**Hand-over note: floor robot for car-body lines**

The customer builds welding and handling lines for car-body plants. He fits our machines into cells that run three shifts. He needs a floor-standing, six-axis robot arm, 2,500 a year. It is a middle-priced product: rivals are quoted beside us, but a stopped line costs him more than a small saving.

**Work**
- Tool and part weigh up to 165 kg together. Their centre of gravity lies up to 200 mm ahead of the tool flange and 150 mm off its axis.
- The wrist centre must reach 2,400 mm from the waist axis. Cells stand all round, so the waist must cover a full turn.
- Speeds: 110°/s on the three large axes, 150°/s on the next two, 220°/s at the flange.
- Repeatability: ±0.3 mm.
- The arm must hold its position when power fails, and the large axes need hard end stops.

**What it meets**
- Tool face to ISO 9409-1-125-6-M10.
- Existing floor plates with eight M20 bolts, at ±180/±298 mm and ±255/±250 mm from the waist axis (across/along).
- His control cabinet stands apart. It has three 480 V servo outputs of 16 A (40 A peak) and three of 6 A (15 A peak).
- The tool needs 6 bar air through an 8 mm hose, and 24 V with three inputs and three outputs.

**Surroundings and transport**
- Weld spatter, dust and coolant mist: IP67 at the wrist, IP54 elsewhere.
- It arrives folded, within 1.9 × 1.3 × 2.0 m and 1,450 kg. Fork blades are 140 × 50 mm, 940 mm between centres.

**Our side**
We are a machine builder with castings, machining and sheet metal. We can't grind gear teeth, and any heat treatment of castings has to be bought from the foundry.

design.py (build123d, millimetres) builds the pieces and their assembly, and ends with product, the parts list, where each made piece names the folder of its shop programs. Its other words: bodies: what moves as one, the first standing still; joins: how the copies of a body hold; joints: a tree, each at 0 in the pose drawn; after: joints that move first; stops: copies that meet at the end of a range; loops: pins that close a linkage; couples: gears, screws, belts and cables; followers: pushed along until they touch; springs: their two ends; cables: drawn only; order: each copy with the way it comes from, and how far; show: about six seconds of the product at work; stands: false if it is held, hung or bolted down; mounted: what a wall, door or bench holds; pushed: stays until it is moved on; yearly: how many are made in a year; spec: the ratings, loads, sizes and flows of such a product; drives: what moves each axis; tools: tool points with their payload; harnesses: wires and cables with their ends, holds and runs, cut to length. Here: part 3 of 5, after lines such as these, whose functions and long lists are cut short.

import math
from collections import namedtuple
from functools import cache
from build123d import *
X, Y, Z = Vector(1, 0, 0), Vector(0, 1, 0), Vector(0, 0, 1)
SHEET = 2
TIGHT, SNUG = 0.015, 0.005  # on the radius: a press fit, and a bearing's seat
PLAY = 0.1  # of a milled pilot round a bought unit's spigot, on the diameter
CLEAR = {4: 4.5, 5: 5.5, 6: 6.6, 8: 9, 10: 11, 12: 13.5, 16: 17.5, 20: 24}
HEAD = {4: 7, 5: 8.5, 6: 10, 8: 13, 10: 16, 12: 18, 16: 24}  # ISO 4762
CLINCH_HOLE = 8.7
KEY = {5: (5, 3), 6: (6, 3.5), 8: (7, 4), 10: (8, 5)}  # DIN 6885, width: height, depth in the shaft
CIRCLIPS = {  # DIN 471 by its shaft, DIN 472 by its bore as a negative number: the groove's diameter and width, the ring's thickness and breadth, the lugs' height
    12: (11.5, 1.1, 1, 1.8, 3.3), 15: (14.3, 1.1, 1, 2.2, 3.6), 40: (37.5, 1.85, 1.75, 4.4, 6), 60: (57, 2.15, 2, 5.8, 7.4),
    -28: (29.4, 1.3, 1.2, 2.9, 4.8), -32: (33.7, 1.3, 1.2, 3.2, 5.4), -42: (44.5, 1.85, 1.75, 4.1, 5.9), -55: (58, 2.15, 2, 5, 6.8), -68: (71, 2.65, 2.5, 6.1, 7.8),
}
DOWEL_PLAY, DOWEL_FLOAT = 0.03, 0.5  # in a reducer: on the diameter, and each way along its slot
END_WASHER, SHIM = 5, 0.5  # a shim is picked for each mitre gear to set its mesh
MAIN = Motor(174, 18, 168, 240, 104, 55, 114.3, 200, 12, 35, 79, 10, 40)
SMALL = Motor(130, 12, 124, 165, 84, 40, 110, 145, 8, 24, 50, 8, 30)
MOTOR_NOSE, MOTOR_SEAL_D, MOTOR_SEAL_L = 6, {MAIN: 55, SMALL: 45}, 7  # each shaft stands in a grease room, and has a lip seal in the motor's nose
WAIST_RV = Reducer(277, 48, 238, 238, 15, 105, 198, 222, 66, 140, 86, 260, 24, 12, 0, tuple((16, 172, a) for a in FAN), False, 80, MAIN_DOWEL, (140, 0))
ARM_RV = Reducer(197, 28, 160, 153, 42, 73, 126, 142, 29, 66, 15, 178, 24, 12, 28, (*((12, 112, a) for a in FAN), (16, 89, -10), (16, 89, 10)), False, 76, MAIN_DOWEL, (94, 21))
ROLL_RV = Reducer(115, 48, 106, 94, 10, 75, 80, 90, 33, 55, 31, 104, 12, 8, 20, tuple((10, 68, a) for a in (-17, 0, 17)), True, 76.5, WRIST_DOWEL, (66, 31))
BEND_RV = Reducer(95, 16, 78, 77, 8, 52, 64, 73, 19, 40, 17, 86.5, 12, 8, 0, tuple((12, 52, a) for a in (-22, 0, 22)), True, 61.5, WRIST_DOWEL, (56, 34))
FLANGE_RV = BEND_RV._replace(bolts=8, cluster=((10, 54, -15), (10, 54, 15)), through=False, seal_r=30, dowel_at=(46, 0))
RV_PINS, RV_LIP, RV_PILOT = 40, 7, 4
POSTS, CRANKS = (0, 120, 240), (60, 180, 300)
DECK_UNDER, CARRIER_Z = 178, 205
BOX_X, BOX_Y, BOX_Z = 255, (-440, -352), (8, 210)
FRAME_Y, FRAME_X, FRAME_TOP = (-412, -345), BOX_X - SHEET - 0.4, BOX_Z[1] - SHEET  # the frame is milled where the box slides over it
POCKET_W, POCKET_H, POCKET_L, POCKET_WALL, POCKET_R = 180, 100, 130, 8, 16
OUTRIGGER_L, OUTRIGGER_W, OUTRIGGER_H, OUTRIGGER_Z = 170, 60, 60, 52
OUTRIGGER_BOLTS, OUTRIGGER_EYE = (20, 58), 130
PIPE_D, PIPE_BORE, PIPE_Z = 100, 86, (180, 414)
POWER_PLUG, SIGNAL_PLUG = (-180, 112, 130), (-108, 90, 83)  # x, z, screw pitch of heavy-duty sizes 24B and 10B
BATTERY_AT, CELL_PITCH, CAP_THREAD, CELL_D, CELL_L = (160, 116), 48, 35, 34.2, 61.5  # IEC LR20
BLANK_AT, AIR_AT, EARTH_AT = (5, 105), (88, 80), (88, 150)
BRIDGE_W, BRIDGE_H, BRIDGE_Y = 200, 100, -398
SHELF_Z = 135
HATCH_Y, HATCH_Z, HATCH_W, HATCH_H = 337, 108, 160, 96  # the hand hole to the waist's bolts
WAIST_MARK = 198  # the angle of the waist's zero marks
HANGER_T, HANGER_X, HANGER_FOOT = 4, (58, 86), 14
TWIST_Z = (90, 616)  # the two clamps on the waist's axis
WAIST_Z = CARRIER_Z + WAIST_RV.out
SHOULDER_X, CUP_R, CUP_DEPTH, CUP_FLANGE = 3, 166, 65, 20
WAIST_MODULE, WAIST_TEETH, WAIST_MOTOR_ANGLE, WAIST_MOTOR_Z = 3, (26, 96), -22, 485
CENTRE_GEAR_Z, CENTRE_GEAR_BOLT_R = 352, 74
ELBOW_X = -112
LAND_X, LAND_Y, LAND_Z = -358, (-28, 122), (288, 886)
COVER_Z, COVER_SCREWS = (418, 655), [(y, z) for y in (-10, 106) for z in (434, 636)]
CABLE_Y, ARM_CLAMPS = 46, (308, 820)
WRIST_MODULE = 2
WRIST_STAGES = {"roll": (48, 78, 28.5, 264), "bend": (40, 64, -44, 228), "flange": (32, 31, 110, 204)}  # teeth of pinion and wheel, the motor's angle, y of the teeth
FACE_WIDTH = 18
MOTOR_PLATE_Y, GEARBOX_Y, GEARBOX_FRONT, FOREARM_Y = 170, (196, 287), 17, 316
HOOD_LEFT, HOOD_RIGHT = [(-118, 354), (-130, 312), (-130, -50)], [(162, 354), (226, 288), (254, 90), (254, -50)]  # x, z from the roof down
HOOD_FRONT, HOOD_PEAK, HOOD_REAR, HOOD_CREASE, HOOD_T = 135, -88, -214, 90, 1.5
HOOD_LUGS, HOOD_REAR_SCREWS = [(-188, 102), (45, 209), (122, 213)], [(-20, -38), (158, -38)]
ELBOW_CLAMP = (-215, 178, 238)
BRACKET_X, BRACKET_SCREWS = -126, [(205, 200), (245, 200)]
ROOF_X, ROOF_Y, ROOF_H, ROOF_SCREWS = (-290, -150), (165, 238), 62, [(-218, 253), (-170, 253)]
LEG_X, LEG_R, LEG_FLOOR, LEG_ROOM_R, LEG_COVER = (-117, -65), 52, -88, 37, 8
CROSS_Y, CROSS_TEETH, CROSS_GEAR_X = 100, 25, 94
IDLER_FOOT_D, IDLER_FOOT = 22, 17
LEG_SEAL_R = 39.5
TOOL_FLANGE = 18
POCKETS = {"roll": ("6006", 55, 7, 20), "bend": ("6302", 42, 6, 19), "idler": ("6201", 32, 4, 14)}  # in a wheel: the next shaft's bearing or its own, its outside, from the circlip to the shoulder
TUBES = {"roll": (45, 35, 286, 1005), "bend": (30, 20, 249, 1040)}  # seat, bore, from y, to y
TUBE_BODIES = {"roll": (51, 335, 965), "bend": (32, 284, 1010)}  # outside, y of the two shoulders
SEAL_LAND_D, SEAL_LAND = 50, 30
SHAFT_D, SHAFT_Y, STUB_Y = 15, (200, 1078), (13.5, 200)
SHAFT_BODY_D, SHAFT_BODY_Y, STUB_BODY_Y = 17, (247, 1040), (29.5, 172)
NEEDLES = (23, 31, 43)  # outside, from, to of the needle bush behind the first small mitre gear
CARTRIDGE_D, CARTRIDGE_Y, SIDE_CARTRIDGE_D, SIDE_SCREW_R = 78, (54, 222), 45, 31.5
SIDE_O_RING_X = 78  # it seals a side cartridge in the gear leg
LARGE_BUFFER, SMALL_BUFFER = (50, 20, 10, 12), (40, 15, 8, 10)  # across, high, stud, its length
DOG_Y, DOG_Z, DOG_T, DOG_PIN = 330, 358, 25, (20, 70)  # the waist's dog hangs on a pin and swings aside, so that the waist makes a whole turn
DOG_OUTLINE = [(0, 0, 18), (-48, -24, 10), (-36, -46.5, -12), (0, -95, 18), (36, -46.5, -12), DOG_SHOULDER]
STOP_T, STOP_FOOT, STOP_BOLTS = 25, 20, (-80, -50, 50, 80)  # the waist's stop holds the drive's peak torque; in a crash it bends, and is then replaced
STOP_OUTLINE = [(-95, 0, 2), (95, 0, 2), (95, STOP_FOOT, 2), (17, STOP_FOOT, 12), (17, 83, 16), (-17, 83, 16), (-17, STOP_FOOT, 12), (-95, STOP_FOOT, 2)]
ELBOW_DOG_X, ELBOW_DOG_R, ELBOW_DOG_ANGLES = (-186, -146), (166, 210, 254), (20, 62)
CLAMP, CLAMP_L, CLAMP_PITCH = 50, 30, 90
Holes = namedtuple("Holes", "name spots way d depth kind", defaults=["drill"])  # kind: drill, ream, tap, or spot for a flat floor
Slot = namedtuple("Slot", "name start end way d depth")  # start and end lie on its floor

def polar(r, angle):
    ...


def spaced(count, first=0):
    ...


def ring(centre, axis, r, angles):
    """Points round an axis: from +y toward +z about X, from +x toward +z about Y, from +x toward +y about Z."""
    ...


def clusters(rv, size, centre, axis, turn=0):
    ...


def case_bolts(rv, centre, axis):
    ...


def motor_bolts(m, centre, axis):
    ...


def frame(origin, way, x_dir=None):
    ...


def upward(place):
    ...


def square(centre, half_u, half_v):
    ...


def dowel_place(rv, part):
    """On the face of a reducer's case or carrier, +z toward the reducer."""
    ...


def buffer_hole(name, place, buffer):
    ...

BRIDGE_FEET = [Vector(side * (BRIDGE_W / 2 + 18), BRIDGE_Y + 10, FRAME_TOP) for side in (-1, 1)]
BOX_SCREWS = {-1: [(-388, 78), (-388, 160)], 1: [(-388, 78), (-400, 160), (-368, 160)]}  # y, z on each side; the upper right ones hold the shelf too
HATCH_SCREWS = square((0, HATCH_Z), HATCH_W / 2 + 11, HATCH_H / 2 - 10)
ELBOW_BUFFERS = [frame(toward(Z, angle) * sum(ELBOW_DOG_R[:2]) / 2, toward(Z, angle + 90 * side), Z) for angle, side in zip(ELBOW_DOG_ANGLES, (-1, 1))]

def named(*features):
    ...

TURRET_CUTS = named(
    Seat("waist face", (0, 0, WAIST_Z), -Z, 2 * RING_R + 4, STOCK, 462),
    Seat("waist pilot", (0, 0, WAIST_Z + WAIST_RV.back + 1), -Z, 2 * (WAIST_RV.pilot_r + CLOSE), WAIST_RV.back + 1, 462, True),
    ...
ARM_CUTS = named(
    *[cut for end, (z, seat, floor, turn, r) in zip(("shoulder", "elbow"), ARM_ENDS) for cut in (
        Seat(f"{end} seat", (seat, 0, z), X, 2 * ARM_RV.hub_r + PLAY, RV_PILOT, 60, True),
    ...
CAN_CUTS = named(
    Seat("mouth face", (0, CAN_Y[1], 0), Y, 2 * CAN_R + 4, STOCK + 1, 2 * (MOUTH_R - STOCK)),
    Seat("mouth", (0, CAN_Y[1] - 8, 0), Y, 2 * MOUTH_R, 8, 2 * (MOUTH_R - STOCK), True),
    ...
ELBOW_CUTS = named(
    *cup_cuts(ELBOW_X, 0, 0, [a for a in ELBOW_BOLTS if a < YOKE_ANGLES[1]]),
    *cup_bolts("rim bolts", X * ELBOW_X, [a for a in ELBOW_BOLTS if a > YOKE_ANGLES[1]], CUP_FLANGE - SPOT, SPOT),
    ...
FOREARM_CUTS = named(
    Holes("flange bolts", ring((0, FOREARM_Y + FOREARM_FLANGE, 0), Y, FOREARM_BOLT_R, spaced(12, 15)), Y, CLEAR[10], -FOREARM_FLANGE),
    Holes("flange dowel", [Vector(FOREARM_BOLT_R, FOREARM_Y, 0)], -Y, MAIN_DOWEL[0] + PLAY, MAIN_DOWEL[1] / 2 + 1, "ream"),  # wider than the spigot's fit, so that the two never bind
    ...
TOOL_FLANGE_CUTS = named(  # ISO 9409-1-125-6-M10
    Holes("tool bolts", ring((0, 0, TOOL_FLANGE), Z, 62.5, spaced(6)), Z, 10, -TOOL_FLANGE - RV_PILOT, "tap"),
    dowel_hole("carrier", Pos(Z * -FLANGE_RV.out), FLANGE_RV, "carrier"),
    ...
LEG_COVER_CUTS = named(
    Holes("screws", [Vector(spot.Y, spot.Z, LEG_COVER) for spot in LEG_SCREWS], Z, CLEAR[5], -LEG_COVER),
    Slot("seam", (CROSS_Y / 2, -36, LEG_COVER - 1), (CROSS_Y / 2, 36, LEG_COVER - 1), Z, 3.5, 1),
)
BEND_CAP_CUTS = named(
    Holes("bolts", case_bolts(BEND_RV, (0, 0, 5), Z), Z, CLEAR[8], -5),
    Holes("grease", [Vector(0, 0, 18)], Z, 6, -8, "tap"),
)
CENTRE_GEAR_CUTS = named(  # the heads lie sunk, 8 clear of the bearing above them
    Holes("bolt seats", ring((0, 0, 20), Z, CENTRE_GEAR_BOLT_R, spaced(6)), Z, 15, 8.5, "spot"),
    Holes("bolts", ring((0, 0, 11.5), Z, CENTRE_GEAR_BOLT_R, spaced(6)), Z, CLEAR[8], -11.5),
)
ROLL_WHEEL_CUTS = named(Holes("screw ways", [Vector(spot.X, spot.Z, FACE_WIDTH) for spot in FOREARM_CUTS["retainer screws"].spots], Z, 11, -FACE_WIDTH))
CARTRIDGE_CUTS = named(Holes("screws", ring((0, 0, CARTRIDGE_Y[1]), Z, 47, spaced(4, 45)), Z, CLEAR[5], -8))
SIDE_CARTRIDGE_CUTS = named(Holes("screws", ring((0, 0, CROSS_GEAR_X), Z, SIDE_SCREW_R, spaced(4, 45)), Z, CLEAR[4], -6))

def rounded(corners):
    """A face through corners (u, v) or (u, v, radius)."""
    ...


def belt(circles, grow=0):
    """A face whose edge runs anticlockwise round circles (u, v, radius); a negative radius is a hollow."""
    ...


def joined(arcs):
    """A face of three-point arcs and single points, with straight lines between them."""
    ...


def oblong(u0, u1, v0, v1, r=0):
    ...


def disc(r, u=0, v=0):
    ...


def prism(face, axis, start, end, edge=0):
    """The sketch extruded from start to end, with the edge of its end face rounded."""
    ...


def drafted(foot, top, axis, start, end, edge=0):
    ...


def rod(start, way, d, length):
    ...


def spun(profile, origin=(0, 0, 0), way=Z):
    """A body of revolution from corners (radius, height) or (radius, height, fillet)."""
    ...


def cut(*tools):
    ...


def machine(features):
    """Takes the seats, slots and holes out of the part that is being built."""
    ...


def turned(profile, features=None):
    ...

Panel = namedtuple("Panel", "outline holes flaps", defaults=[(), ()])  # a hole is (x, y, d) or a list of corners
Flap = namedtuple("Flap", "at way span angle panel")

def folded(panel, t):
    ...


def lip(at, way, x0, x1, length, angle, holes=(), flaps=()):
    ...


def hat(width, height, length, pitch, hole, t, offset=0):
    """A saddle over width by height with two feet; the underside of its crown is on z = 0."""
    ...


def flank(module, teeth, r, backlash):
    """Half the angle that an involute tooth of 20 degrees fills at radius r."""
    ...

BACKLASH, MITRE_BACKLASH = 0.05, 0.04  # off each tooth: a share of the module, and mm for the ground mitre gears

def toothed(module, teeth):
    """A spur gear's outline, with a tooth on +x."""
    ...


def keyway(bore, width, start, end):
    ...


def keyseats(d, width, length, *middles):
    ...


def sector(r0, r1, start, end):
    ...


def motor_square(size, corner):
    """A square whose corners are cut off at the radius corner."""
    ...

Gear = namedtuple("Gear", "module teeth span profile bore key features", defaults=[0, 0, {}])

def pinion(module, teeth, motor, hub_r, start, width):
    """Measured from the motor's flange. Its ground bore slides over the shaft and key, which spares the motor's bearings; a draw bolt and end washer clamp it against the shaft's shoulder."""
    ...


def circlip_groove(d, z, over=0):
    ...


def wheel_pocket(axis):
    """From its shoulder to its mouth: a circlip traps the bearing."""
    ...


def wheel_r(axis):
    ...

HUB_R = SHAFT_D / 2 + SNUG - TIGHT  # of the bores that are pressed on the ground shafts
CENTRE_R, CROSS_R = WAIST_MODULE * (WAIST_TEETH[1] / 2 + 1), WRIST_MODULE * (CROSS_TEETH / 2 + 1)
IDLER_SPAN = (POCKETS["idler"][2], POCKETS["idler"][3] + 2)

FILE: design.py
GEARS = {
    "Waist pinion": pinion(WAIST_MODULE, WAIST_TEETH[0], MAIN, 29, WAIST_MOTOR_Z - CENTRE_GEAR_Z - 22, 24),
    "Centre gear": Gear(WAIST_MODULE, WAIST_TEETH[1], (0, 20), [(55.5, 0), (CENTRE_R, 0), (CENTRE_R, 20), (65, 20), (65, 28), (60 + 2 * SNUG, 28), (60 + 2 * SNUG, 43), (59.4, 44), (52, 44), (52, 6), (55, 6), (55, 0.5)], features=CENTRE_GEAR_CUTS),
    **{f"{axis.capitalize()} pinion": pinion(WRIST_MODULE, teeth, SMALL, 22, y - MOTOR_PLATE_Y, FACE_WIDTH) for axis, (teeth, _, _, y) in WRIST_STAGES.items()},
    "Roll wheel": Gear(WRIST_MODULE, WRIST_STAGES["roll"][1], (0, FACE_WIDTH), [
        (wheel_r("roll"), 0), (wheel_r("roll"), FACE_WIDTH), (34, FACE_WIDTH), (34, 46), (30 + SNUG, 46), *circlip_groove(60, 64, SNUG), (30 + SNUG, 70), (29.5, 71),
        (23, 71), (22.5, 70.5), (22.5, 21), (25, 21), (25, POCKETS["roll"][3]), *wheel_pocket("roll")], 45, 6, ROLL_WHEEL_CUTS),
    "Bend wheel": Gear(WRIST_MODULE, WRIST_STAGES["bend"][1], (0, FACE_WIDTH), [
        (wheel_r("bend"), 0), (wheel_r("bend"), FACE_WIDTH), (28, FACE_WIDTH), (28, 30), (20, 38), (20, 43), (15.5, 43),
        (15 + SNUG - TIGHT, 42.5), (15 + SNUG - TIGHT, POCKETS["bend"][3]), *wheel_pocket("bend")], 30, 6),
    "Flange wheel": Gear(WRIST_MODULE, WRIST_STAGES["flange"][1], (0, FACE_WIDTH), [(HUB_R, 0), (wheel_r("flange"), 0), (wheel_r("flange"), FACE_WIDTH), (11.5, FACE_WIDTH), (11.5, 30), (7.9, 30), (HUB_R, 29.6)], SHAFT_D, 5),
    "Cross gear": Gear(WRIST_MODULE, CROSS_TEETH, (6, 18), [(7.9, 0), (12, 0), (12, 6), (CROSS_R, 6), (CROSS_R, 18), (HUB_R, 18), (HUB_R, 0.4)], SHAFT_D, 5),
    "Idler gear": Gear(WRIST_MODULE, CROSS_TEETH, IDLER_SPAN, [
        (21, 0), (21, IDLER_SPAN[0]), *((CROSS_R, z) for z in IDLER_SPAN), (13, IDLER_SPAN[1]), (13, POCKETS["idler"][3]), *wheel_pocket("idler")]),
}


def make_gear(name):
    g = GEARS[name]
    with BuildPart() as gear:
        with BuildSketch(Plane.XZ):
            add(rounded(g.profile))
        revolve(axis=Axis.Z)
        with BuildSketch(Plane.XY.offset(g.span[0])):
            Circle(g.module * (g.teeth / 2 + 2))
            add(toothed(g.module, g.teeth), mode=Mode.SUBTRACT)
        extrude(amount=g.span[1] - g.span[0], mode=Mode.SUBTRACT)
        if g.key:
            cut(keyway(g.bore, g.key, 0, max(z for _, z in g.profile)))
        machine(g.features)
    return gear.part


# Ahead of its reducer the flange's train bears 7.6 N m, and 19 at the peak. Its hubs are 0.03 tight, and hold that without their keys;
# the one sliding key, in the coupling, bears 47 MPa at the peak.
TUBE_KEY, SHAFT_KEY, COUPLING_KEY = (6, 18), (5, 14), (5, 32)
TUBE_KEYS = {"roll": (308, 990), "bend": (260, 1029)}
SHAFT_KEYS, STUB_KEYS, CROSS_KEYS = (215, 1060), (21.8, 190), (21.8, CROSS_GEAR_X + 9)
BEND_STUB_KEY = 41


def tube_cuts(axis):
    return keyseats(TUBES[axis][0], *TUBE_KEY, *TUBE_KEYS[axis])


TUBE_ENDS = {"roll": (22.5 + TIGHT, 22.5 + TIGHT), "bend": (15 + SNUG, 15)}


def make_drive_tube(axis):
    """Each seat has a lead-in and ends at a shoulder. The seal's land is wider than the seat, so its lip passes clear of the keyseat."""
    (_, bore, start, end), (d, first, last), (rear, front) = TUBES[axis], TUBE_BODIES[axis], TUBE_ENDS[axis]
    r, land = d / 2, SEAL_LAND_D / 2
    nose = [(r, last - SEAL_LAND), (land, last - SEAL_LAND), (land, last - 1.7), (land - 1, last)] if axis == "roll" else [(r, last)]
    return turned([(bore / 2, start), (rear - 0.5, start), (rear, start + 1), (rear, first), (r, first), *nose, (front, last), (front, end - 1), (front - 0.5, end), (bore / 2, end)], tube_cuts(axis))


SHAFT_CUTS, STUB_CUTS, CROSS_CUTS = (keyseats(SHAFT_D, *SHAFT_KEY, *keys) for keys in (SHAFT_KEYS[:1], STUB_KEYS, CROSS_KEYS))
SHAFT_TIP_CUTS = keyseats(SHAFT_D, *COUPLING_KEY, SHAFT_KEYS[1])
BEND_STUB_CUTS = keyseats(35, *TUBE_KEY, BEND_STUB_KEY) | named(Slot("drive slot", (13, 0, 234), (13, 0, 268), X, 6, 7.5))


def stepped_shaft(span, body, fits):
    (start, end), (first, last), (near, far), r = span, body, (SHAFT_D / 2 + fit for fit in fits), SHAFT_BODY_D / 2
    return [(0, start), (near - 0.5, start), (near, start + 0.8), (near, first), (r - 0.2, first), (r, first + 0.8), (r, last), (far, last), (far, end - 0.8), (far - 0.5, end), (0, end)]


def make_inner_shaft():
    with BuildPart() as shaft:
        add(spun(stepped_shaft(SHAFT_Y, SHAFT_BODY_Y, (SNUG, SNUG))))
        machine(SHAFT_CUTS)
        machine(SHAFT_TIP_CUTS)
    return shaft.part


def make_flange_stub():
    return turned(stepped_shaft(STUB_Y, STUB_BODY_Y, (TIGHT, SNUG)), STUB_CUTS)


STUB_CLIP_Y = STUB_BODY_Y[1] + 7


def make_bend_stub():
    (front, rear), (cup, _, cup_end), seat = CARTRIDGE_Y, NEEDLES, STUB_BODY_Y[1]
    outside = [(17, 30.5), (17.5 + TIGHT, 31.5), (17.5 + TIGHT, 50 + SHIM), (22.5, 50 + SHIM), (22.5, front), (20 + SNUG, front), *circlip_groove(40, rear, SNUG), (20 + SNUG, 263), (19.5, 264)]
    socket = [(16, 264), (15.02, 262), (15.02, seat + 13), (14 - SNUG, seat + 11), *circlip_groove(-28, STUB_CLIP_Y, -SNUG)[::-1], (14 - SNUG, seat), (12, seat), (12, seat - 6), (9.5, seat - 6)]
    return turned([*outside, *socket, (9.5, cup_end), (cup / 2 - TIGHT, cup_end), (cup / 2 - TIGHT, 31), (cup / 2 + 0.3, 30.5)], BEND_STUB_CUTS)


# As the wrist slides on, the inner shaft finds the coupling first, 11 mm later the bend tube its stub, and last the neck its pilot.
# The coupling's nose bears on the inner ring, and clears the circlip's lugs by 0.9.
COUPLING = [(7.9, STUB_CLIP_Y), (9, STUB_CLIP_Y), (9, 181.5), (12, 181.5), (13, 182.5), (13, 237), (8.3, 237), (7.52, 235.6), (7.52, 202), (HUB_R, STUB_Y[1]), (HUB_R, STUB_CLIP_Y + 0.4)]


def make_coupling():
    with BuildPart() as coupling:
        add(spun(COUPLING))
        cut(keyway(SHAFT_D, SHAFT_KEY[0], 170, 240))
    return coupling.part


def make_cross_shaft():
    r, shoulder, end = SHAFT_D / 2, STUB_BODY_Y[0], CROSS_GEAR_X + 21.5
    return turned([(0, 13.5), (r - 0.4, 13.5), (r + TIGHT, 14.1), (r + TIGHT, shoulder), (10.5, shoulder), (10.5, 33), (r + SNUG, 33), *circlip_groove(SHAFT_D, CROSS_GEAR_X + 18, SNUG), (r + SNUG, end - 0.5), (r - 0.4, end), (0, end)], CROSS_CUTS)


def make_idler_pin():
    foot = IDLER_FOOT_D / 2 + 2 * TIGHT  # it stays tight in the warm aluminium
    return turned([(0, -IDLER_FOOT), (foot - 0.5, -IDLER_FOOT), (foot, 1 - IDLER_FOOT), (foot, 0), (12.5, 0), (12.5, 3), (8, 5), (8, 14), (6 + SNUG, 14), *circlip_groove(12, 24, SNUG), (6 + SNUG, 27), (5.6, 27.5), (0, 27.5)])


def cartridge(d, span, flange_d, flange, bearing_d, width, features, groove=()):
    """A flanged sleeve with a bearing seat at each end."""
    (front, rear), r, seat = span, d / 2 - 0.025, bearing_d / 2 - SNUG
    bores = [(seat + 0.4, rear), (seat, rear - 0.4), (seat, rear - width), (seat - 2, rear - width), (seat - 2, front + width), (seat, front + width), (seat, front + 0.4), (seat + 0.4, front)]
    return turned([(r - 1, front), (r, front + 3), *((min(u, r), z) for u, z in groove), (r, rear - flange), (flange_d / 2, rear - flange), (flange_d / 2, rear), *bores], features)


def make_pinion_cartridge():
    return cartridge(CARTRIDGE_D, CARTRIDGE_Y, 106, 8, 62, 12, CARTRIDGE_CUTS)


def make_side_cartridge():
    return cartridge(SIDE_CARTRIDGE_D, (33, CROSS_GEAR_X), 72, 6, 35, 11, SIDE_CARTRIDGE_CUTS, seal_groove(SIDE_CARTRIDGE_D / 2, SIDE_O_RING_X, 2))


# ---- Wrist covers and the tool flange
def leg_seal_line(grow=0):
    return belt([(0, 0, LEG_SEAL_R), (CROSS_Y, 0, LEG_SEAL_R)], grow)


def make_leg_cover():
    with BuildPart() as cover:
        with BuildSketch():
            add(belt([(0, 0, LEG_R), (CROSS_Y, 0, LEG_R)]))
        extrude(amount=LEG_COVER)
        fillet(cover.edges().group_by(Axis.Z)[-1], 3)
        with BuildSketch():
            add(leg_seal_line(1.25))
            add(leg_seal_line(-1.25), mode=Mode.SUBTRACT)
        extrude(amount=1.6, mode=Mode.SUBTRACT)
        machine(LEG_COVER_CUTS)
    return cover.part


def leg_o_ring():
    line = (Pos(0, 0, 0.6) * leg_seal_line()).outer_wire()
    with BuildPart() as seal:
        with BuildSketch(Plane(origin=line @ 0, z_dir=line % 0)):
            Circle(1)
        sweep(path=line)
    return seal.part


def reducer_cover():
    r = BEND_RV.pilot_r
    return turned([(0, 10), (r, 10), (r, 1), (r + 0.5, 0), (BEND_RV.flange_r, 0), (BEND_RV.flange_r, 5), (r + 2.5, 5), (r + 2.5, 13), (r - 8, 18), (0, 18)], BEND_CAP_CUTS)


def make_tool_flange():
    hub = FLANGE_RV.hub_r + PLAY / 2
    return turned([(0, 0), (hub, 0), (hub, 0.5 - RV_PILOT), (hub + 0.5, -RV_PILOT), (80, -RV_PILOT), (80, TOOL_FLANGE - 1), (79, TOOL_FLANGE), (40.5, TOOL_FLANGE), (40, TOOL_FLANGE - 0.5), (40, TOOL_FLANGE - 8), (0, TOOL_FLANGE - 8)], TOOL_FLANGE_CUTS)


ELBOW_DOG_T = ELBOW_DOG_X[1] - ELBOW_DOG_X[0]
DOG_CUTS = named(Holes("pin", [Z * DOG_T / 2], Z, DOG_PIN[0] + 0.5, -DOG_T))
STOP_CUTS = named(Holes("bolts", [Vector(x, STOP_FOOT, 0) for x in STOP_BOLTS], Y, CLEAR[12], -STOP_FOOT))
ELBOW_DOG_CUTS = named(
    Holes("bolt seats", [Vector(spot.Y, spot.Z, -ELBOW_DOG_T / 2) for spot in ELBOW_CUTS["dog bolts"].spots], -Z, 26, 17, "spot"),
    Holes("bolts", [Vector(spot.Y, spot.Z, 17 - ELBOW_DOG_T / 2) for spot in ELBOW_CUTS["dog bolts"].spots], -Z, CLEAR[16], 17 - ELBOW_DOG_T),
    *[buffer_hole(f"{side} buffer", place, SMALL_BUFFER) for side, place in zip(("lower", "upper"), ELBOW_BUFFERS)],
)


def elbow_dog_outline():
    (inner, middle, outer), (low, high) = ELBOW_DOG_R, ELBOW_DOG_ANGLES
    arcs = [[(outer, low), (outer, 35), (outer, 50)], [(middle, high)], [(inner, high), (inner, 40), (inner, low)]]
    return joined([tuple(Vector(polar(*spot)) for spot in arc) for arc in arcs])


BLOCKS = {"Waist dog": (belt(DOG_OUTLINE), DOG_T, DOG_CUTS), "Waist stop": (rounded(STOP_OUTLINE), STOP_T, STOP_CUTS), "Elbow dog": (elbow_dog_outline(), ELBOW_DOG_T, ELBOW_DOG_CUTS)}


def make_block(name):
    outline, thickness, features = BLOCKS[name]
    with BuildPart() as block:
        with BuildSketch():
            add(outline)
        extrude(amount=thickness / 2, both=True)
        machine(features)
    return block.part


# ---- Transport gear
def make_fork_pocket():
    with BuildPart() as pocket:
        with BuildSketch():
            RectangleRounded(POCKET_W, POCKET_H, POCKET_R)
            RectangleRounded(POCKET_W - 2 * POCKET_WALL, POCKET_H - 2 * POCKET_WALL, POCKET_R - POCKET_WALL, mode=Mode.SUBTRACT)
        extrude(amount=POCKET_L / 2, both=True)
    return pocket.part


OUTRIGGER_CUTS = named(
    Holes("bolts", [Vector(x, 0, OUTRIGGER_H) for x in OUTRIGGER_BOLTS], Z, CLEAR[16], -OUTRIGGER_H),
    Holes("eye bolt", [Vector(OUTRIGGER_EYE, 0, OUTRIGGER_H)], Z, 16, 32, "tap"),
)


def make_outrigger():
    with BuildPart() as bar:
        Box(OUTRIGGER_L, OUTRIGGER_W, OUTRIGGER_H, align=(Align.MIN, Align.CENTER, Align.MIN))
        machine(OUTRIGGER_CUTS)
    return bar.part


# ---- Sheet metal
def plug_screws(plug):
    x, z, pitch = plug
    return [(x + dx, z + dz) for dx in (-16, 16) for dz in (-pitch / 2, pitch / 2)]


CELLS, BATTERY_SCREWS, BLANK_SCREWS = square(BATTERY_AT, CELL_PITCH / 2, CELL_PITCH / 2), square(BATTERY_AT, 40, 56), square(BLANK_AT, 48, 55)


def connector_box():
    """The rear panel seen from behind, its inner face on z = 0."""
    w, low, high = BOX_X - 2 * SHEET, BOX_Z[0] + 2 * SHEET, BOX_Z[1] - 2 * SHEET
    start = BOX_Y[0] + 2 * SHEET
    deep = BOX_Y[1] - start
    holes = [oblong(x - 17.5, x + 17.5, z - pitch / 2 + 9, z + pitch / 2 - 9, 3) for x, z, pitch in (POWER_PLUG, SIGNAL_PLUG)]
    holes += [oblong(x - half, x + half, z - half, z + half, 6) for (x, z), half in ((BATTERY_AT, 47), (BLANK_AT, 38))]
    holes += [(*spot, CLEAR[4]) for spot in (*plug_screws(POWER_PLUG), *plug_screws(SIGNAL_PLUG), *BATTERY_SCREWS, *BLANK_SCREWS)] + [(*AIR_AT, 16.5), (*EARTH_AT, CLEAR[6])]
    sides = [lip((side * w, 0), 90 - 90 * side, *sorted((-side * (low + 1), -side * (high - 1))), deep, -90, [(-side * z, y - start, 7) for y, z in BOX_SCREWS[side]]) for side in (-1, 1)]
    top = lip((0, high), 90, 1 - w, w - 1, deep, -90, [(spot.X, spot.Y - start, CLEAR[8]) for spot in BRIDGE_FEET])
    return Panel(oblong(-w, w, low, high), holes, [lip((0, low), 270, 1 - w, w - 1, FRAME_Y[0] - start - 1, -90), top, *sides])

def hood_rear(z):
    """y of the hood's inner rear face at a height."""
    return HOOD_REAR + max(z - HOOD_CREASE, 0) * (HOOD_PEAK - HOOD_REAR) / (HOOD_LEFT[0][1] - HOOD_CREASE)


def facets(points, outward):
    """For each flat of a folded strip: its bend angle, its length, and the points where it starts and ends."""
    spots = [Vector(p) for p in points]
    ways = [Vector(outward, 0), *[(b - a).normalized() for a, b in zip(spots, spots[1:])]]
    angles = [a.get_angle(b) for a, b in zip(ways, ways[1:])]
    back = [HOOD_T * math.tan(math.radians(a / 2)) for a in angles] + [0]
    ends = [(spots[k] + ways[k + 1] * back[k], spots[k + 1] - ways[k + 1] * back[k + 1]) for k in range(len(angles))]
    return back[0], [(angle, (b - a).length, a, b) for angle, (a, b) in zip(angles, ends)]


def hood():
    flaps, edge, seam = [], {}, 0.5
    for side, points in ((-1, HOOD_LEFT), (1, HOOD_RIGHT)):
        setback, flats = facets(points, side)
        edge[side], below = points[0][0] - side * setback, ()
        for k, (angle, length, a, b) in reversed(list(enumerate(flats))):
            outline, holes = [(HOOD_FRONT, 0), (hood_rear(a.Y) + seam, 0), (hood_rear(b.Y) + seam, length), (HOOD_FRONT, length)], []
            if side < 0 and not below:
                rim = ARM_RV.flange_r + 3
                outline[2:] = [(y, a.Y - z) for y, z in ((HOOD_REAR + seam, HOOD_CREASE), (HOOD_REAR + seam, b.Y), (-150, b.Y), (0, rim - 2), (HOOD_FRONT, rim - 2))]
                holes = [(0, a.Y, 2 * rim), (HOOD_FRONT - 13, 12, 9), *[(y, a.Y - z, 7) for y, z in HOOD_LUGS]]
            span = sorted((-side * HOOD_FRONT, -side * (hood_rear(a.Y) + 4 * seam)))
            at, way = ((0, flats[k - 1][1]), 90) if k else ((edge[side], 0), 90 - 90 * side)
            below = [Flap(at, way, span, -angle, Panel([(-side * y, v) for y, v in outline], holes, below))]
        flaps += below
    setback, ((tilt, slope, a, b), (crease, drop, c, _)) = facets([(HOOD_PEAK, HOOD_LEFT[0][1]), (HOOD_REAR, HOOD_CREASE), (HOOD_REAR, HOOD_LEFT[-1][1])], -1)
    along = lambda points: [(-x, min(max((a.Y - z) / (a.Y - b.Y), 0), 1) * slope) for x, z in points]
    back = lip((0, slope), 90, -HOOD_RIGHT[-1][0], -HOOD_LEFT[-1][0], drop, -crease, [(-x, c.Y - z, 7) for x, z in HOOD_REAR_SCREWS])
    flaps.append(Flap((0, HOOD_PEAK + setback), 270, (2 - edge[1], -2 - edge[-1]), -tilt, Panel(along(HOOD_LEFT) + along(HOOD_RIGHT[:-1])[::-1], (), [back])))
    return Panel(oblong(edge[-1], edge[1], HOOD_PEAK + setback, HOOD_FRONT), (), flaps)


STAY_X, STAY_T, STAY_TOP, STAY_LOW = ELBOW_X + CUP_DEPTH, 4, 140, -62
TOOL_SOCKET, TOOL_AIR = (-8, -165), (32, -165)


def hood_stay():
    """Lies on the elbow's motor face: x is the forearm's y, y its z. It carries the hood's back, a cable tie and the tool's sockets."""
    rear, start = HOOD_REAR + 2 * STAY_T, STAY_X + 2 * STAY_T
    strap = lip((rear, 0), 180, -50, -24, 225, 90, [(z, x - start, CLINCH_HOLE) for x, z in HOOD_REAR_SCREWS])
    finger = lip((0, STAY_TOP), 90, -136, -116, 60, 90)
    shelf = lip((0, STAY_LOW), 270, 140, 190, 100, 90, [(-y, x - start, 16.5) for x, y in (TOOL_SOCKET, TOOL_AIR)])
    return Panel([(rear, STAY_LOW), (-116, STAY_LOW), (-116, STAY_TOP), (-136, STAY_TOP), (rear, 0)], [(spot.Y, spot.Z, CLEAR[8]) for spot in ELBOW_CUTS["stay screws"].spots], [finger, shelf, strap])


BRACKET_NUTS = [*[(ELBOW_CLAMP[0], ELBOW_CLAMP[1] + side * CLAMP_PITCH / 2) for side in (-1, 1)], *ROOF_SCREWS]


def clamp_bracket():
    x, y, z = ELBOW_CLAMP
    edge = BRACKET_X - 8
    foot = lip((edge, 0), 0, -264, -186, 46, -90, [(-u, z - 8 - v, CLEAR[8]) for u, v in BRACKET_SCREWS])
    return Panel([(x - 26, y - 58, 8), (x + 30, y - 58, 8), (edge, 186), (edge, 264), (x - 26, 264, 8)], [(*spot, CLINCH_HOLE) for spot in BRACKET_NUTS], [foot])


def trunk_hanger():
    """Hangs from the base's deck, and holds the trunk on the waist's axis."""
    (inner, outer), low, top = HANGER_X, TWIST_Z[0] - 16, DECK_UNDER - 2 * HANGER_T
    half = [(inner, low, 6), (outer, top - 40), (outer, top), (inner, top), (inner, top - 40, 15)]
    feet = [lip((side * (inner + outer) / 2, top), 90, (inner - outer) / 2, (outer - inner) / 2, HANGER_FOOT + 10, -90, [(0, HANGER_FOOT, CLEAR[6])]) for side in (-1, 1)]
    return Panel(half + [(-x, *rest) for x, *rest in half[::-1]], [(side * CLAMP_PITCH / 2, TWIST_Z[0], CLINCH_HOLE) for side in (-1, 1)], feet)


def clamp_roof():
    (left, right), (rear, front), rise = ROOF_X, ROOF_Y, ROOF_H - 3 * SHEET
    roof = lip((0, rise), 90, -right, -left, front - rear, -90)
    return Panel(oblong(left, right, front + 2 * SHEET, 264), [(*spot, 7) for spot in ROOF_SCREWS], [lip((0, front + 2 * SHEET), 270, -right, -left, rise, 90, flaps=[roof])])


def cable_plate():
    holes = [(spot.Z, spot.Y, CLEAR[6]) for name in ("cover screws", "clamp screws", "plate screws") for spot in ARM_CUTS[name].spots] + [(z, 4, 4) for z in (765, 779, 793)]
    return Panel(oblong(LAND_Z[0] + 3, LAND_Z[1] - 3, LAND_Y[0] + 3, LAND_Y[1] - 3, 10), [*holes, oblong(ARM_CLAMPS[0] + 20, ARM_CLAMPS[1] - 20, CABLE_Y - 35, CABLE_Y + 35, 12)])


SHEETS = {
    "Connector box": (connector_box(), SHEET),
    "Blank plate": (Panel(oblong(-57, 57, -64, 64, 4), [(*spot, CLEAR[4]) for spot in square((0, 0), 48, 55)]), SHEET),
    "Cable bridge": (hat(BRIDGE_W, BRIDGE_H, 56, BRIDGE_W + 36, CLEAR[8], 4, 10), 4),
    "Shelf": (Panel([(8, -425), (30, -470, 8), (140, -470, 6), (140, -384, 6), (116, -384, 4), (116, -350, 6), (8, -350)], (), [lip((8, 0), 180, -425, -350, 32, 90, [(y, z - SHELF_Z - 8, 7) for y, z in BOX_SCREWS[1][1:]])]), 4),
    "Cable guard": (Panel(oblong(420, 536, 92, 202), [(spot.Z, spot.Y, CLEAR[8]) for spot in TURRET_CUTS["guard screws"].spots], [lip((0, 202), 90, 420, 536, 93, -90)]), 4),
    "Cable saddle": (hat(CLAMP, CLAMP, CLAMP_L, CLAMP_PITCH, 7, SHEET), SHEET),
    "Cable plate": (cable_plate(), SHEET),
    "Cable cover": (Panel(oblong(*COVER_Z, LAND_Y[0] + 5, LAND_Y[1] - 3, 10), [(z, y, CLEAR[6]) for y, z in COVER_SCREWS]), 4),
    "Balancer lid": (Panel(oblong(-78, 78, -78, 78, 78), [(spot.X, 0, CLEAR[6]) for spot in CAN_CUTS["lid screws"].spots]), SHEET),
    "Clamp bracket": (clamp_bracket(), 4),
    "Clamp roof": (clamp_roof(), SHEET),
    "Trunk hanger": (trunk_hanger(), HANGER_T),
    "Base hatch": (Panel(oblong(-HATCH_W / 2 - 20, HATCH_W / 2 + 20, HATCH_Z - HATCH_H / 2 - 12, HATCH_Z + HATCH_H / 2 + 12, 8), [(*spot, 7) for spot in HATCH_SCREWS]), SHEET),
    "Bearing retainer": (Panel(oblong(-64, 64, -64, 64, 64), [(0, 0, 86), *[(spot.X, spot.Z, CLEAR[5]) for spot in FOREARM_CUTS["retainer screws"].spots]]), 4),
    "Rating plate": (Panel(oblong(-36, 36, -20, 20, 3)), 1),
    "Zero plate": (Panel([(-15, -11, 2), (-1.5, -11), (0, -5), (1.5, -11), (15, -11, 2), (15, 11, 2), (-15, 11, 2)]), 1),
    "Hood stay": (hood_stay(), STAY_T),
    "Hood": (hood(), HOOD_T),
}


def make_sheet(name):
    return folded(*SHEETS[name])


# ---- Bought parts
def sleeve(bore, outside, start, end):
    return turned(oblong(bore / 2, outside / 2, start, end))


def hexagon(flats):
    return rounded([polar(flats / math.sqrt(3), a) for a in spaced(6)])


@cache
def screw(d, length):
    """ISO 4762."""
    r, head = d / 2, HEAD[d] / 2
    with BuildPart() as bolt:
        add(spun([(0, -length), (r - 0.5, -length), (r, 0.5 - length), (r, 0), (head, 0), (head, 0.9 * d), (head - 0.1 * d, d), (0, d)]))
        cut(prism(hexagon({4: 3, 5: 4, 6: 5, 8: 6, 10: 8, 12: 10, 16: 14}[d]), Z, 0.45 * d, d))
    return bolt.part


def sunk_screw(length):
    """ISO 10642, M8."""
    with BuildPart() as bolt:
        add(spun([(0, -length), (3.5, -length), (4, 0.5 - length), (4, -4.96), (8.96, 0), (0, 0)]))
        cut(prism(hexagon(5), Z, -3.5, 0))
    return bolt.part


def end_washer(m):
    """Countersunk, with its outer face on z = 0."""
    r = m.shaft / 2 + 5
    return turned([(4.5, -END_WASHER), (r, -END_WASHER), (r, 0), (8.96, 0), (4.5, -4.46)])


WASHERS = {6: (6.4, 12, 1.6), 8: (8.4, 16, 1.6), 10: (10.5, 20, 2)}  # ISO 7089, 300 HV


def washer(d):
    bore, outside, t = WASHERS[d]
    return sleeve(bore, outside, 0, t)


def dowel(d, length):
    """ISO 2338."""
    r, lead = d / 2, d / 10
    return turned([(0, 0), (r - lead, 0), (r, lead), (r, length - lead), (r - lead, length), (0, length)])


def buffer(d, height, stud, length):
    return turned([(0, -length), (stud / 2, -length), (stud / 2, 0), (d / 2, 0), (d / 2, height, 3), (0, height)])


def pipe_bush():
    """A bell mouth for each end of the cable pipe, whose end is on z = 0."""
    r = PIPE_BORE / 2 + 2 * TIGHT
    return turned([(r - 2, -25), (r - 0.5, -25), (r, -23), (r, 0), (r + 6, 0), (r + 6, 7, 2), (r - 4, 7, 7), (r - 4, -15)])


def set_screw(d, length):
    """ISO 4026, or a plug like it."""
    with BuildPart() as grub:
        Cylinder(d / 2, length, align=(Align.CENTER, Align.CENTER, Align.MAX))
        cut(prism(hexagon(d / 2), Z, -min(d, length) / 2, 0))
    return grub.part


def clinch_nut():
    """M6, for a hole of 8.7."""
    return turned([(3, -0.9), (CLINCH_HOLE / 2, -0.9), (CLINCH_HOLE / 2, 0), (5.5, 0), (5.5, 4), (3, 4)])


def nut(d, flats, height):
    with BuildPart() as body:
        add(prism(hexagon(flats), Z, 0, height))
        Hole(d / 2)
    return body.part


def eye_bolt(d, shank, collar, eye, outside):
    """DIN 580."""
    with BuildPart() as bolt:
        add(spun([(0, -shank), (d / 2, -shank), (d / 2, 0), (collar / 2, 0), (collar / 2, 0.45 * d), (d / 2, 0.8 * d), (0, 0.8 * d)]))
        with Locations((0, 0, outside / 2 + 0.5)):
            Torus((eye + outside) / 4, (outside - eye) / 4, rotation=(90, 0, 0))
    return bolt.part


def grease_nipple():
    """DIN 71412 A, M6."""
    with BuildPart() as nipple:
        add(spun([(1, -5.5), (3, -5.5), (3, 3), (2, 5), (3.25, 7.5), (2, 10), (1, 10)]))
        add(prism(hexagon(7) - disc(1), Z, 0, 3))
    return nipple.part


def circlip(d):
    """DIN 471 or 472 as it sits in its groove, with its lugs."""
    floor, _, t, breadth, lug = CIRCLIPS[d]
    r, side = floor / 2, math.copysign(1, d)
    eye = r + side * 0.55 * lug
    span, gap = math.degrees(lug / eye), 5 if d > 0 else 16
    with BuildPart() as clip:
        with BuildSketch():
            add(sector(*sorted((r, r + side * breadth)), gap - 180, 180 - gap))
            for angle in (180 - gap - span / 2, 180 + gap + span / 2):
                add(sector(*sorted((r, r + side * lug)), angle - span / 2, angle + span / 2))
                add(disc(0.2 * lug, *polar(eye, angle)), mode=Mode.SUBTRACT)
        extrude(amount=t)
    return clip.part


def key(width, length):
    """DIN 6885 A, along z, standing on x = 0."""
    with BuildPart() as bar:
        with BuildSketch(Plane.YZ):
            SlotOverall(length, width, rotation=90)
        extrude(amount=KEY[width][0])
    return bar.part


BEARINGS = {  # bore, outside, width, grams
    "6902": (15, 28, 7, 16), "6201": (12, 32, 10, 37), "6202": (15, 35, 11, 45), "6302": (15, 42, 13, 82), "6006": (30, 55, 13, 116), "6908": (40, 62, 12, 110), "6807": (35, 47, 7, 29),
    "6909": (45, 68, 12, 130), "16010": (50, 80, 10, 180), "6012": (60, 95, 18, 420), "6824": (120, 150, 16, 560), "NA6907": (35, 55, 36, 310), "NA4909": (45, 68, 23, 290),
}  # those in aluminium have C3 play
SEALED = ("6012", "6006", "6302", "NA6907", "NA4909")  # the others run in the grease of a closed room


def races(name):
    """The radii of a bearing's bore, its two races and its outside; its width; the depth of its ball grooves."""
    bore, outside, width, _ = BEARINGS[name]
    wall = 0.16 * (outside - bore)
    return bore / 2, bore / 2 + wall, outside / 2 - wall, outside / 2, width, 0.3 * wall * (name[0] != "N")


def raceway(r, width, depth):
    return [(r, 0.25 * width), (r + depth, 0.4 * width), (r + depth, 0.6 * width), (r, 0.75 * width)] * bool(depth)


def inner_ring(name):
    bore, race, _, _, width, groove = races(name)
    holes = named(Holes("grease", [Vector(race, 0, width / 2)], X, 2.5, bore - race)) if name[0] == "N" else {}
    return turned([(bore, 0), (race, 0), *raceway(race, width, -groove), (race, width), (bore, width)], holes)


def outer_ring(name, bare=False):
    _, inner, race, r, width, groove = races(name)
    lips = inner + 0.02
    filling = raceway(race, width, groove) if bare else [(race, 0.6), (lips, 0.6), *raceway(lips, width, -groove), (lips, width - 0.6), (race, width - 0.6)]
    return turned([(r, 0), (race, 0), *filling, (race, width), (r, width)])


def ball_cage(name):
    _, inner, outer, _, width, groove = races(name)
    return turned(raceway(inner + 0.02, width, -groove) + raceway(outer - 0.02, width, groove)[::-1])


def o_ring(seat_r, cord):
    """For a groove in a pilot, squeezed by a fifth."""
    with BuildPart() as seal:
        Torus(seat_r - 0.3 * cord, cord / 2)
    return seal.part


def seal_groove(r, z, cord):
    return [(r, z - 0.65 * cord), (r - 0.8 * cord, z - 0.65 * cord), (r - 0.8 * cord, z + 0.65 * cord), (r, z + 0.65 * cord)]


BIG_MITRE, SMALL_MITRE = (2.5, 28, 11, 35, 6, 30, 50, 26), (2, 20, 9, SHAFT_D, 5, 14.5, 29, 14)  # module, teeth, face, bore, key, from, to, hub radius


def mitre_gear(module, teeth, face, bore, key_width, start, end, hub_r):
    """Its cone's apex at the origin, a tooth on +x."""
    r, lean = module * teeth / 2, math.sqrt(0.5)
    toe = 1 - face * lean / r
    heel = Plane(origin=(r, 0, r), x_dir=(1, 0, -1), z_dir=(1, 0, 1))
    half = lambda h: (r / lean + h) * math.radians(flank(module, teeth / lean, r / lean + h, MITRE_BACKLASH))
    heights = [module * h for h in (-1.5, -0.8, 0, 0.5, 0.95)]
    section = [heel.from_local_coords((h, side * half(h))) for side in (-1, 1) for h in heights[::-side]]
    tooth = Solid.make_loft([Wire.make_polygon([spot * size for spot in section]) for size in (toe, 1)], ruled=True)
    root = (r - 1.25 * module * lean, r + 1.25 * module * lean)
    with BuildPart() as gear:
        add(spun([(bore / 2, start), (root[0] * toe - 1.5, start), (root[0] * (toe - 0.02), root[1] * (toe - 0.02)), (root[0] * 1.02, root[1] * 1.02), (hub_r, root[1] + 3), (hub_r, end), (bore / 2, end)]))
        add([Rot(0, 0, a) * tooth for a in spaced(teeth)])
        cut(keyway(bore, key_width, 0, end))
    return gear.part


def sockets(m):
    """The mouth and the way out of a motor's power socket and of its encoder socket."""
    if m is MAIN:
        return (Vector(m.body / 2 + 18, 30, 35 - m.length), Y), (Vector(m.cap_d / 2 + 12, 24, -m.length - 26), Y)
    return (Vector(m.body / 2 + 16, 0, 30 - m.length), -Z), (Vector(0, m.cap_d / 2 + 10, -m.length - 18), -Z)


def socket_box(mouth, way, d):
    return frame(mouth, way, X) * prism(rounded(oblong(-d / 2 - 5, d / 2 + 5, -d / 2 - 5, d / 2 + 5, 6)), Z, -d, -3).fuse(rod((0, 0, -4), Z, d, 4))


def motor_housing(m):
    stack, wall_r = m.length * 0.7, m.body / 2 - 6
    with BuildPart() as housing:
        add(prism(motor_square(m.flange, m.circle / 2 + 1.15 * m.bolt), Z, 0, -m.plate))
        add(prism(motor_square(m.body, (m.circle - HEAD[m.bolt]) / 2 - 2), Z, -m.plate, -m.length, 3))
        add(spun([(0, 0), (m.pilot / 2, 0), *seal_groove(m.pilot / 2, 3, 2), (m.pilot / 2, MOTOR_NOSE - 0.5), (m.pilot / 2 - 0.5, MOTOR_NOSE), (0, MOTOR_NOSE)]))
        add(socket_box(*sockets(m)[0], 26))
        seat = m.journal
        cut(spun([(0, 7), (seat / 2 + 0.3, 7), (seat / 2 + 0.3, -2), (seat, -2), (seat, -20), (wall_r, -20), (wall_r, 2 - stack), (seat - 4, 2 - stack), (seat - 4, -stack), (seat, -stack),
                  (seat, -stack - 16), (seat - 4, -stack - 16), (seat - 4, -stack - 19), (wall_r, -stack - 19), (wall_r, 4 - m.length), (12, 4 - m.length), (12, -m.length - 1), (0, -m.length - 1)]))
        cut(rod(Z * MOTOR_NOSE, -Z, MOTOR_SEAL_D[m], MOTOR_SEAL_L))
        machine(named(Holes("bolts", motor_bolts(m, (0, 0, 0), Z), Z, CLEAR[m.bolt], -m.plate)))
    return housing.part


def motor_stator(m):
    stack, outside, bore = m.length * 0.7, m.body / 2 - 6, m.body * 0.28 + 0.7
    return turned([(bore + 3, -23, 3), (outside - 6, -23, 3), (outside - 6, -36), (outside, -36), (outside, 16 - stack), (outside - 6, 16 - stack), (outside - 6, 3 - stack, 3), (bore + 3, 3 - stack, 3), (bore + 3, 16 - stack), (bore, 16 - stack), (bore, -36), (bore + 3, -36)])


def motor_rotor(m):
    stack, r, seat, magnet = m.length * 0.7, m.shaft / 2, m.journal / 2, m.body * 0.28
    with BuildPart() as rotor:
        add(spun([(0, m.reach), (r - 0.6, m.reach), (r, m.reach - 1), (r, 9), (seat, 9), (seat, -18), (seat + 3, -18), (seat + 3, -36), (magnet, -36), (magnet, 16 - stack), (seat + 3, 16 - stack), (seat + 3, -stack), (seat, -stack), (seat, 6 - m.length), (5, 6 - m.length), (5, -m.length - 20), (0, -m.length - 20)]))
        add(Pos(r - KEY[m.key][1], 0, (m.reach + 9) / 2) * key(m.key, m.reach - 14))
        machine(named(Holes("end", [Z * m.reach], Z, 8, 20, "tap")))
    return rotor.part


def motor_bearing(m):
    return sleeve(m.journal + 0.06, 2 * m.journal, -16, 0)


def motor_bearing_places(m, motors):
    return [place * Pos(0, 0, z) for place in motors for z in (-2, -m.length * 0.7)]


def motor_seal(m):
    """Its lip faces the grease."""
    return frame(Z * MOTOR_NOSE, -Z) * lip_seal(m.journal, MOTOR_SEAL_D[m], MOTOR_SEAL_L)


def motor_brake(m):
    return sleeve(m.journal + 1, m.body - 24, 4 - m.length, -m.length * 0.7 - 20)


def motor_encoder(m):
    return sleeve(10.2, m.cap_d - 22, -m.length - m.cap + 12, -m.length)


def motor_cap(m):
    r = m.cap_d / 2
    with BuildPart() as cap:
        add(drafted(motor_square(m.cap_d, r + 3), motor_square(m.cap_d - 4, r + 1), Z, -m.length, -m.length - m.cap, 3))
        add(socket_box(*sockets(m)[1], 16))
        cut(rod((0, 0, -m.length), -Z, m.cap_d - 10, m.cap - 3))
    return cap.part


def stations(rv):
    """Along a reducer: the bearings' width, the ends of the disc room, and the ends of the spur gears."""
    width = rv.race_r - rv.hub_r
    spur = (WAIST_Z - CENTRE_GEAR_Z + 4, -rv.back - 3) if rv is WAIST_RV else (rv.out - 6 - width, rv.out - 6)
    return width, (width + 2 - rv.back, rv.out - RV_LIP - width - 7), spur


def dowel_socket(rv, part):
    """A radial slot: the pilot alone centres a case or carrier, and the dowel only clocks it"""
    (d, length), place = rv.dowel, dowel_place(rv, part)
    r, outward = (d + DOWEL_PLAY) / 2, (place.position.X, place.position.Y, 0)
    mouth = belt([(-DOWEL_FLOAT, 0, r), (DOWEL_FLOAT, 0, r)])
    return frame(place.position, upward(place), outward) * prism(mouth, Z, 0, length / 2 + 1)


def zero_line(rv):
    return prism(rounded([(rv.body_r - 0.6, 0), (rv.body_r + 0.4, -1), (rv.body_r + 0.4, 1)]), Z, rv.out - RV_LIP - 15, rv.out)


def reducer_case(rv):
    _, (low, high), _ = stations(rv)
    pin, cord, end = (rv.race_r - rv.hub_r) / 4, 2, rv.out - RV_LIP
    outside = [(rv.pilot_r - 0.5, -rv.back), (rv.pilot_r, 0.5 - rv.back), *seal_groove(rv.pilot_r, -4, cord), (rv.pilot_r, 0), (rv.flange_r, 0), (rv.flange_r, rv.flange - 1), (rv.flange_r - 1, rv.flange), (rv.body_r, rv.flange), (rv.body_r, end - 1), (rv.body_r - 1, end)]
    bolts = Holes("bolts", case_bolts(rv, (0, 0, 0), Z), -Z, CLEAR[rv.bolt], -rv.flange)
    if rv.tapped:
        bolts = bolts._replace(d=rv.bolt, depth=-rv.flange if rv.tapped == rv.flange else rv.tapped, kind="tap")
    with BuildPart() as case:
        add(spun([(rv.race_r, -rv.back), *outside, (rv.race_r, end), (rv.race_r, high), (rv.race_r - pin, high), (rv.race_r - pin, low), (rv.race_r, low)]))
        add([rod(spot, Z, 2 * pin - 0.2, high - low) for spot in ring((0, 0, low), Z, rv.race_r - pin, spaced(RV_PINS, 4.5))])
        machine(named(bolts))
        cut(dowel_socket(rv, "case"), zero_line(rv))
        if rv is WAIST_RV:  # a flat for the zero plate
            cut(Rot(0, 0, 90 - WAIST_MARK) * prism(rounded(oblong(rv.flange_r - 1, rv.flange_r + 1, -30, 30)), Z, 0, rv.flange))
        if rv is ARM_RV:
            cut(spun(oblong(rv.body_r - 4, rv.body_r + 1, rv.flange, end + 1)))
    return case.part


def reducer_guard(rv):
    """The dark seal guard between the painted case flange and the lower arm."""
    with BuildPart() as guard:
        add(spun(oblong(rv.body_r - 4, rv.body_r, rv.flange, rv.out - RV_LIP)))
        cut(zero_line(rv))
    return guard.part


def post(rv, grow=0):
    """A carrier post round one bolt cluster, along +x."""
    angle = min(max(a for _, _, a in rv.cluster) + 11, 33)
    low, high, r = rv.bore_r + 0.3 * (rv.hub_r - rv.bore_r), rv.hub_r - 2, 4
    return belt([(*polar(low + r, 12 - angle), r), (*polar(high - r, 3 - angle), r), (high - 4 * r, 0, 4 * r), (*polar(high - r, angle - 3), r), (*polar(low + r, angle - 12), r)], grow)


def crank_sizes(rv):
    """The radii of a crankshaft's journal and of its spur gear."""
    return round(0.13 * (rv.hub_r - rv.bore_r)), rv.crank_r - rv.sun_r - 0.3


def reducer_carrier(rv):
    _, (low, high), spur = stations(rv)
    journal, planet = crank_sizes(rv)
    with BuildPart() as carrier:
        add(spun(oblong(rv.bore_r, rv.hub_r, -rv.back, low)))
        add([Rot(0, 0, a) * prism(post(rv), Z, low, high) for a in POSTS])
        add(spun([(rv.bore_r, high), (rv.hub_r, high), (rv.hub_r, rv.out - 0.6), (rv.hub_r - 0.6, rv.out), (rv.bore_r, rv.out)]))
        cut(*[rod(spot, Z, 2 * journal, rv.back + rv.out - 4) for spot in ring((0, 0, -rv.back), Z, rv.crank_r, CRANKS)])
        cut(*[rod(spot, Z, 2 * planet + 1, spur[1] - spur[0] + 2) for spot in ring((0, 0, spur[0] - 1), Z, rv.crank_r, CRANKS)])
        cut(spun(oblong(rv.seal_r - 1.3, rv.seal_r + 1.3, rv.out - 1.6, rv.out)), dowel_socket(rv, "carrier"))
        if rv.bore_r == BEND_RV.bore_r:  # the input shaft's bearing
            cut(rod(Z * -6.1, Z, 2 * rv.bore_r + 4, 13.2))
        for size in {d for d, _, _ in rv.cluster}:
            if rv.through:
                spots = clusters(rv, size, (0, 0, -rv.back), Z)
                machine(named(Holes("seats", spots, -Z, HEAD[size] + 1, size + 0.5, "spot"), Holes("bolts", spots, -Z, CLEAR[size], -rv.back - rv.out)))
            else:
                machine(named(Holes("bolts", clusters(rv, size, (0, 0, rv.out), Z), Z, size, 2 * size, "tap")))
    return carrier.part


def reducer_disc(rv):
    _, (low, high), _ = stations(rv)
    pin, pitch = (rv.race_r - rv.hub_r) / 4, 360 / (RV_PINS - 1)
    tip = rv.race_r - 2 * pin - 0.2
    with BuildPart() as lobed:
        with BuildSketch():
            add(joined([(Vector(polar(tip, a - 0.4 * pitch)), Vector(polar(tip - 0.9 * pin, a)), Vector(polar(tip, a + 0.4 * pitch))) for a in spaced(RV_PINS - 1)]))
            Circle(rv.bore_r + 1, mode=Mode.SUBTRACT)
            add([Rot(0, 0, a) * post(rv, 1.5) for a in POSTS], mode=Mode.SUBTRACT)
            with PolarLocations(rv.crank_r, len(CRANKS), CRANKS[0]):
                Circle(1.5 * crank_sizes(rv)[0], mode=Mode.SUBTRACT)
        extrude(amount=(high - low) / 2 - 0.5)
    return lobed.part


def reducer_crank(rv):
    _, (low, high), spur = stations(rv)
    journal, planet = crank_sizes(rv)
    start = min(spur[0], -rv.back)
    with BuildPart() as crank:
        add(rod((0, 0, start), Z, 2 * journal, rv.out - 5 - start))
        add(rod((0, 0, low), Z, 3 * journal, high - low))
        add(rod((0, 0, spur[0]), Z, 2 * planet, spur[1] - spur[0]))
    return crank.part


def reducer_bearing(rv):
    width = stations(rv)[0]
    return turned([(rv.hub_r + 0.04, 0.5), (rv.hub_r + 0.7 * width, 0.5), (rv.hub_r + 0.7 * width, 0), (rv.race_r, 0), (rv.race_r, width), (rv.hub_r + 0.7 * width, width), (rv.hub_r + 0.7 * width, width - 0.5), (rv.hub_r + 0.04, width - 0.5)])


def lip_seal(shaft, bore, width):
    r, outside, rest = shaft / 2, bore / 2, shaft / 2 - 0.8
    return turned([(rest, 0), (r + 1.5, 0), (r + 2.5, width - 1.5), (outside - 2, width - 1.5), (outside - 2, 0), (outside, 0), (outside, width), (r + 1, width), (rest, 1)])


def reducer_places(rv, part, places):
    width, (low, high), _ = stations(rv)
    spots = {"bearing": [(0, 0, low - width), (0, 0, high)], "disc": [(0, 0, low), (0, 0, (low + high) / 2 + 0.5)], "crank": ring((0, 0, 0), Z, rv.crank_r, CRANKS), "seal": [(0, 0, high + width + 1)], "O-ring": [(0, 0, -4)], "face": [(0, 0, rv.out - 0.6)]}[part]
    shape = {"bearing": reducer_bearing, "disc": reducer_disc, "crank": reducer_crank, "seal": lambda rv: lip_seal(2 * rv.hub_r, 2 * rv.race_r, 6), "O-ring": lambda rv: o_ring(rv.pilot_r, 2), "face": lambda rv: o_ring(rv.seal_r + 0.6, 2)}[part](rv)
    return [place * Pos(spot) * shape for place in places for spot in spots]


def waist_input():
    rv, top = WAIST_RV, WAIST_Z - CENTRE_GEAR_Z
    profile = [(52, top - 5), (55, top - 5), (55, top), (rv.sun_r, top), (rv.sun_r, -rv.back - 0.5), (rv.bore_r - 0.05, -rv.back - 0.5), (rv.bore_r - 0.05, 10), (52, 10)]
    return turned(profile, named(Holes("bolts", ring((0, 0, top), Z, CENTRE_GEAR_BOLT_R, spaced(6)), -Z, 8, 16, "tap")))


def arm_input():
    """Keyed on the motor's shaft."""
    rv, start, end = ARM_RV, 9 - CUP_DEPTH, MAIN.reach - CUP_DEPTH + 1
    with BuildPart() as gear:
        add(spun([(MAIN.shaft / 2, start), (rv.bore_r - 1, start), (rv.bore_r - 1, end + 8), (rv.sun_r, end + 18), (rv.sun_r, rv.out - 5), (CLEAR[8] / 2, rv.out - 5), (CLEAR[8] / 2, end), (MAIN.shaft / 2, end)]))
        cut(keyway(MAIN.shaft, MAIN.key, start, end))
    return gear.part


def roll_input():
    rv, bore = ROLL_RV, TUBES["roll"][0]
    with BuildPart() as gear:
        add(spun([(bore / 2, -8), (rv.bore_r - 0.05, -8), (rv.bore_r - 0.05, 56), (rv.sun_r, 56), (rv.sun_r, rv.out), (bore / 2 + 0.5, rv.out), (bore / 2, rv.out - 1)]))
        cut(keyway(bore, 6, 30, rv.out))
    return gear.part


def mitre_input(rv, mitre, key_size, key_at, journal, sun, support, support_end):
    """A reducer's input shaft, measured from the apex of the mitre gear that it carries. One bearing, support, stands right behind the gear."""
    r, start, end = mitre[3] / 2 + TIGHT, min(mitre[5], key_at - key_size[1] / 2 - 1), mitre[6] + SHIM
    with BuildPart() as shaft:
        add(rod((0, 0, start), Z, 2 * r, end - start))
        add(rod((0, 0, end), Z, 2 * rv.sun_r, max(journal[1] + 3, sun) - end))
        add(rod((0, 0, end), Z, BEARINGS[support][0] + 2 * SNUG, support_end - end))
        add(rod((0, 0, journal[0]), Z, 2 * rv.bore_r + 3.9, journal[1] - journal[0]))
        machine(keyseats(2 * r, *key_size, key_at))
    return shaft.part


def plug_housing(plug):
    """Bulkhead housing with its locking lever, on the panel's face z = 0."""
    half = plug[2] / 2
    with BuildPart() as housing:
        add(prism(rounded(oblong(-21.5, 21.5, -half - 5, half + 5, 4)), Z, 0, 4))
        add(prism(rounded(oblong(-21, 21, 5 - half, half - 5, 6)), Z, 4, 29))
        add(prism(rounded(oblong(-36, 0, 4 - half, half - 4, 8)) - rounded(oblong(-33, 5, 6 - half, half - 6, 5)), Z, 14, 26))
        cut(prism(rounded(oblong(-17, 17, 10 - half, half - 10, 3)), Z, 0, 29))
        machine(named(Holes("screws", [Vector(u, v, 0) for u, v in plug_screws((0, 0, plug[2]))], -Z, CLEAR[4], -4)))
    return housing.part
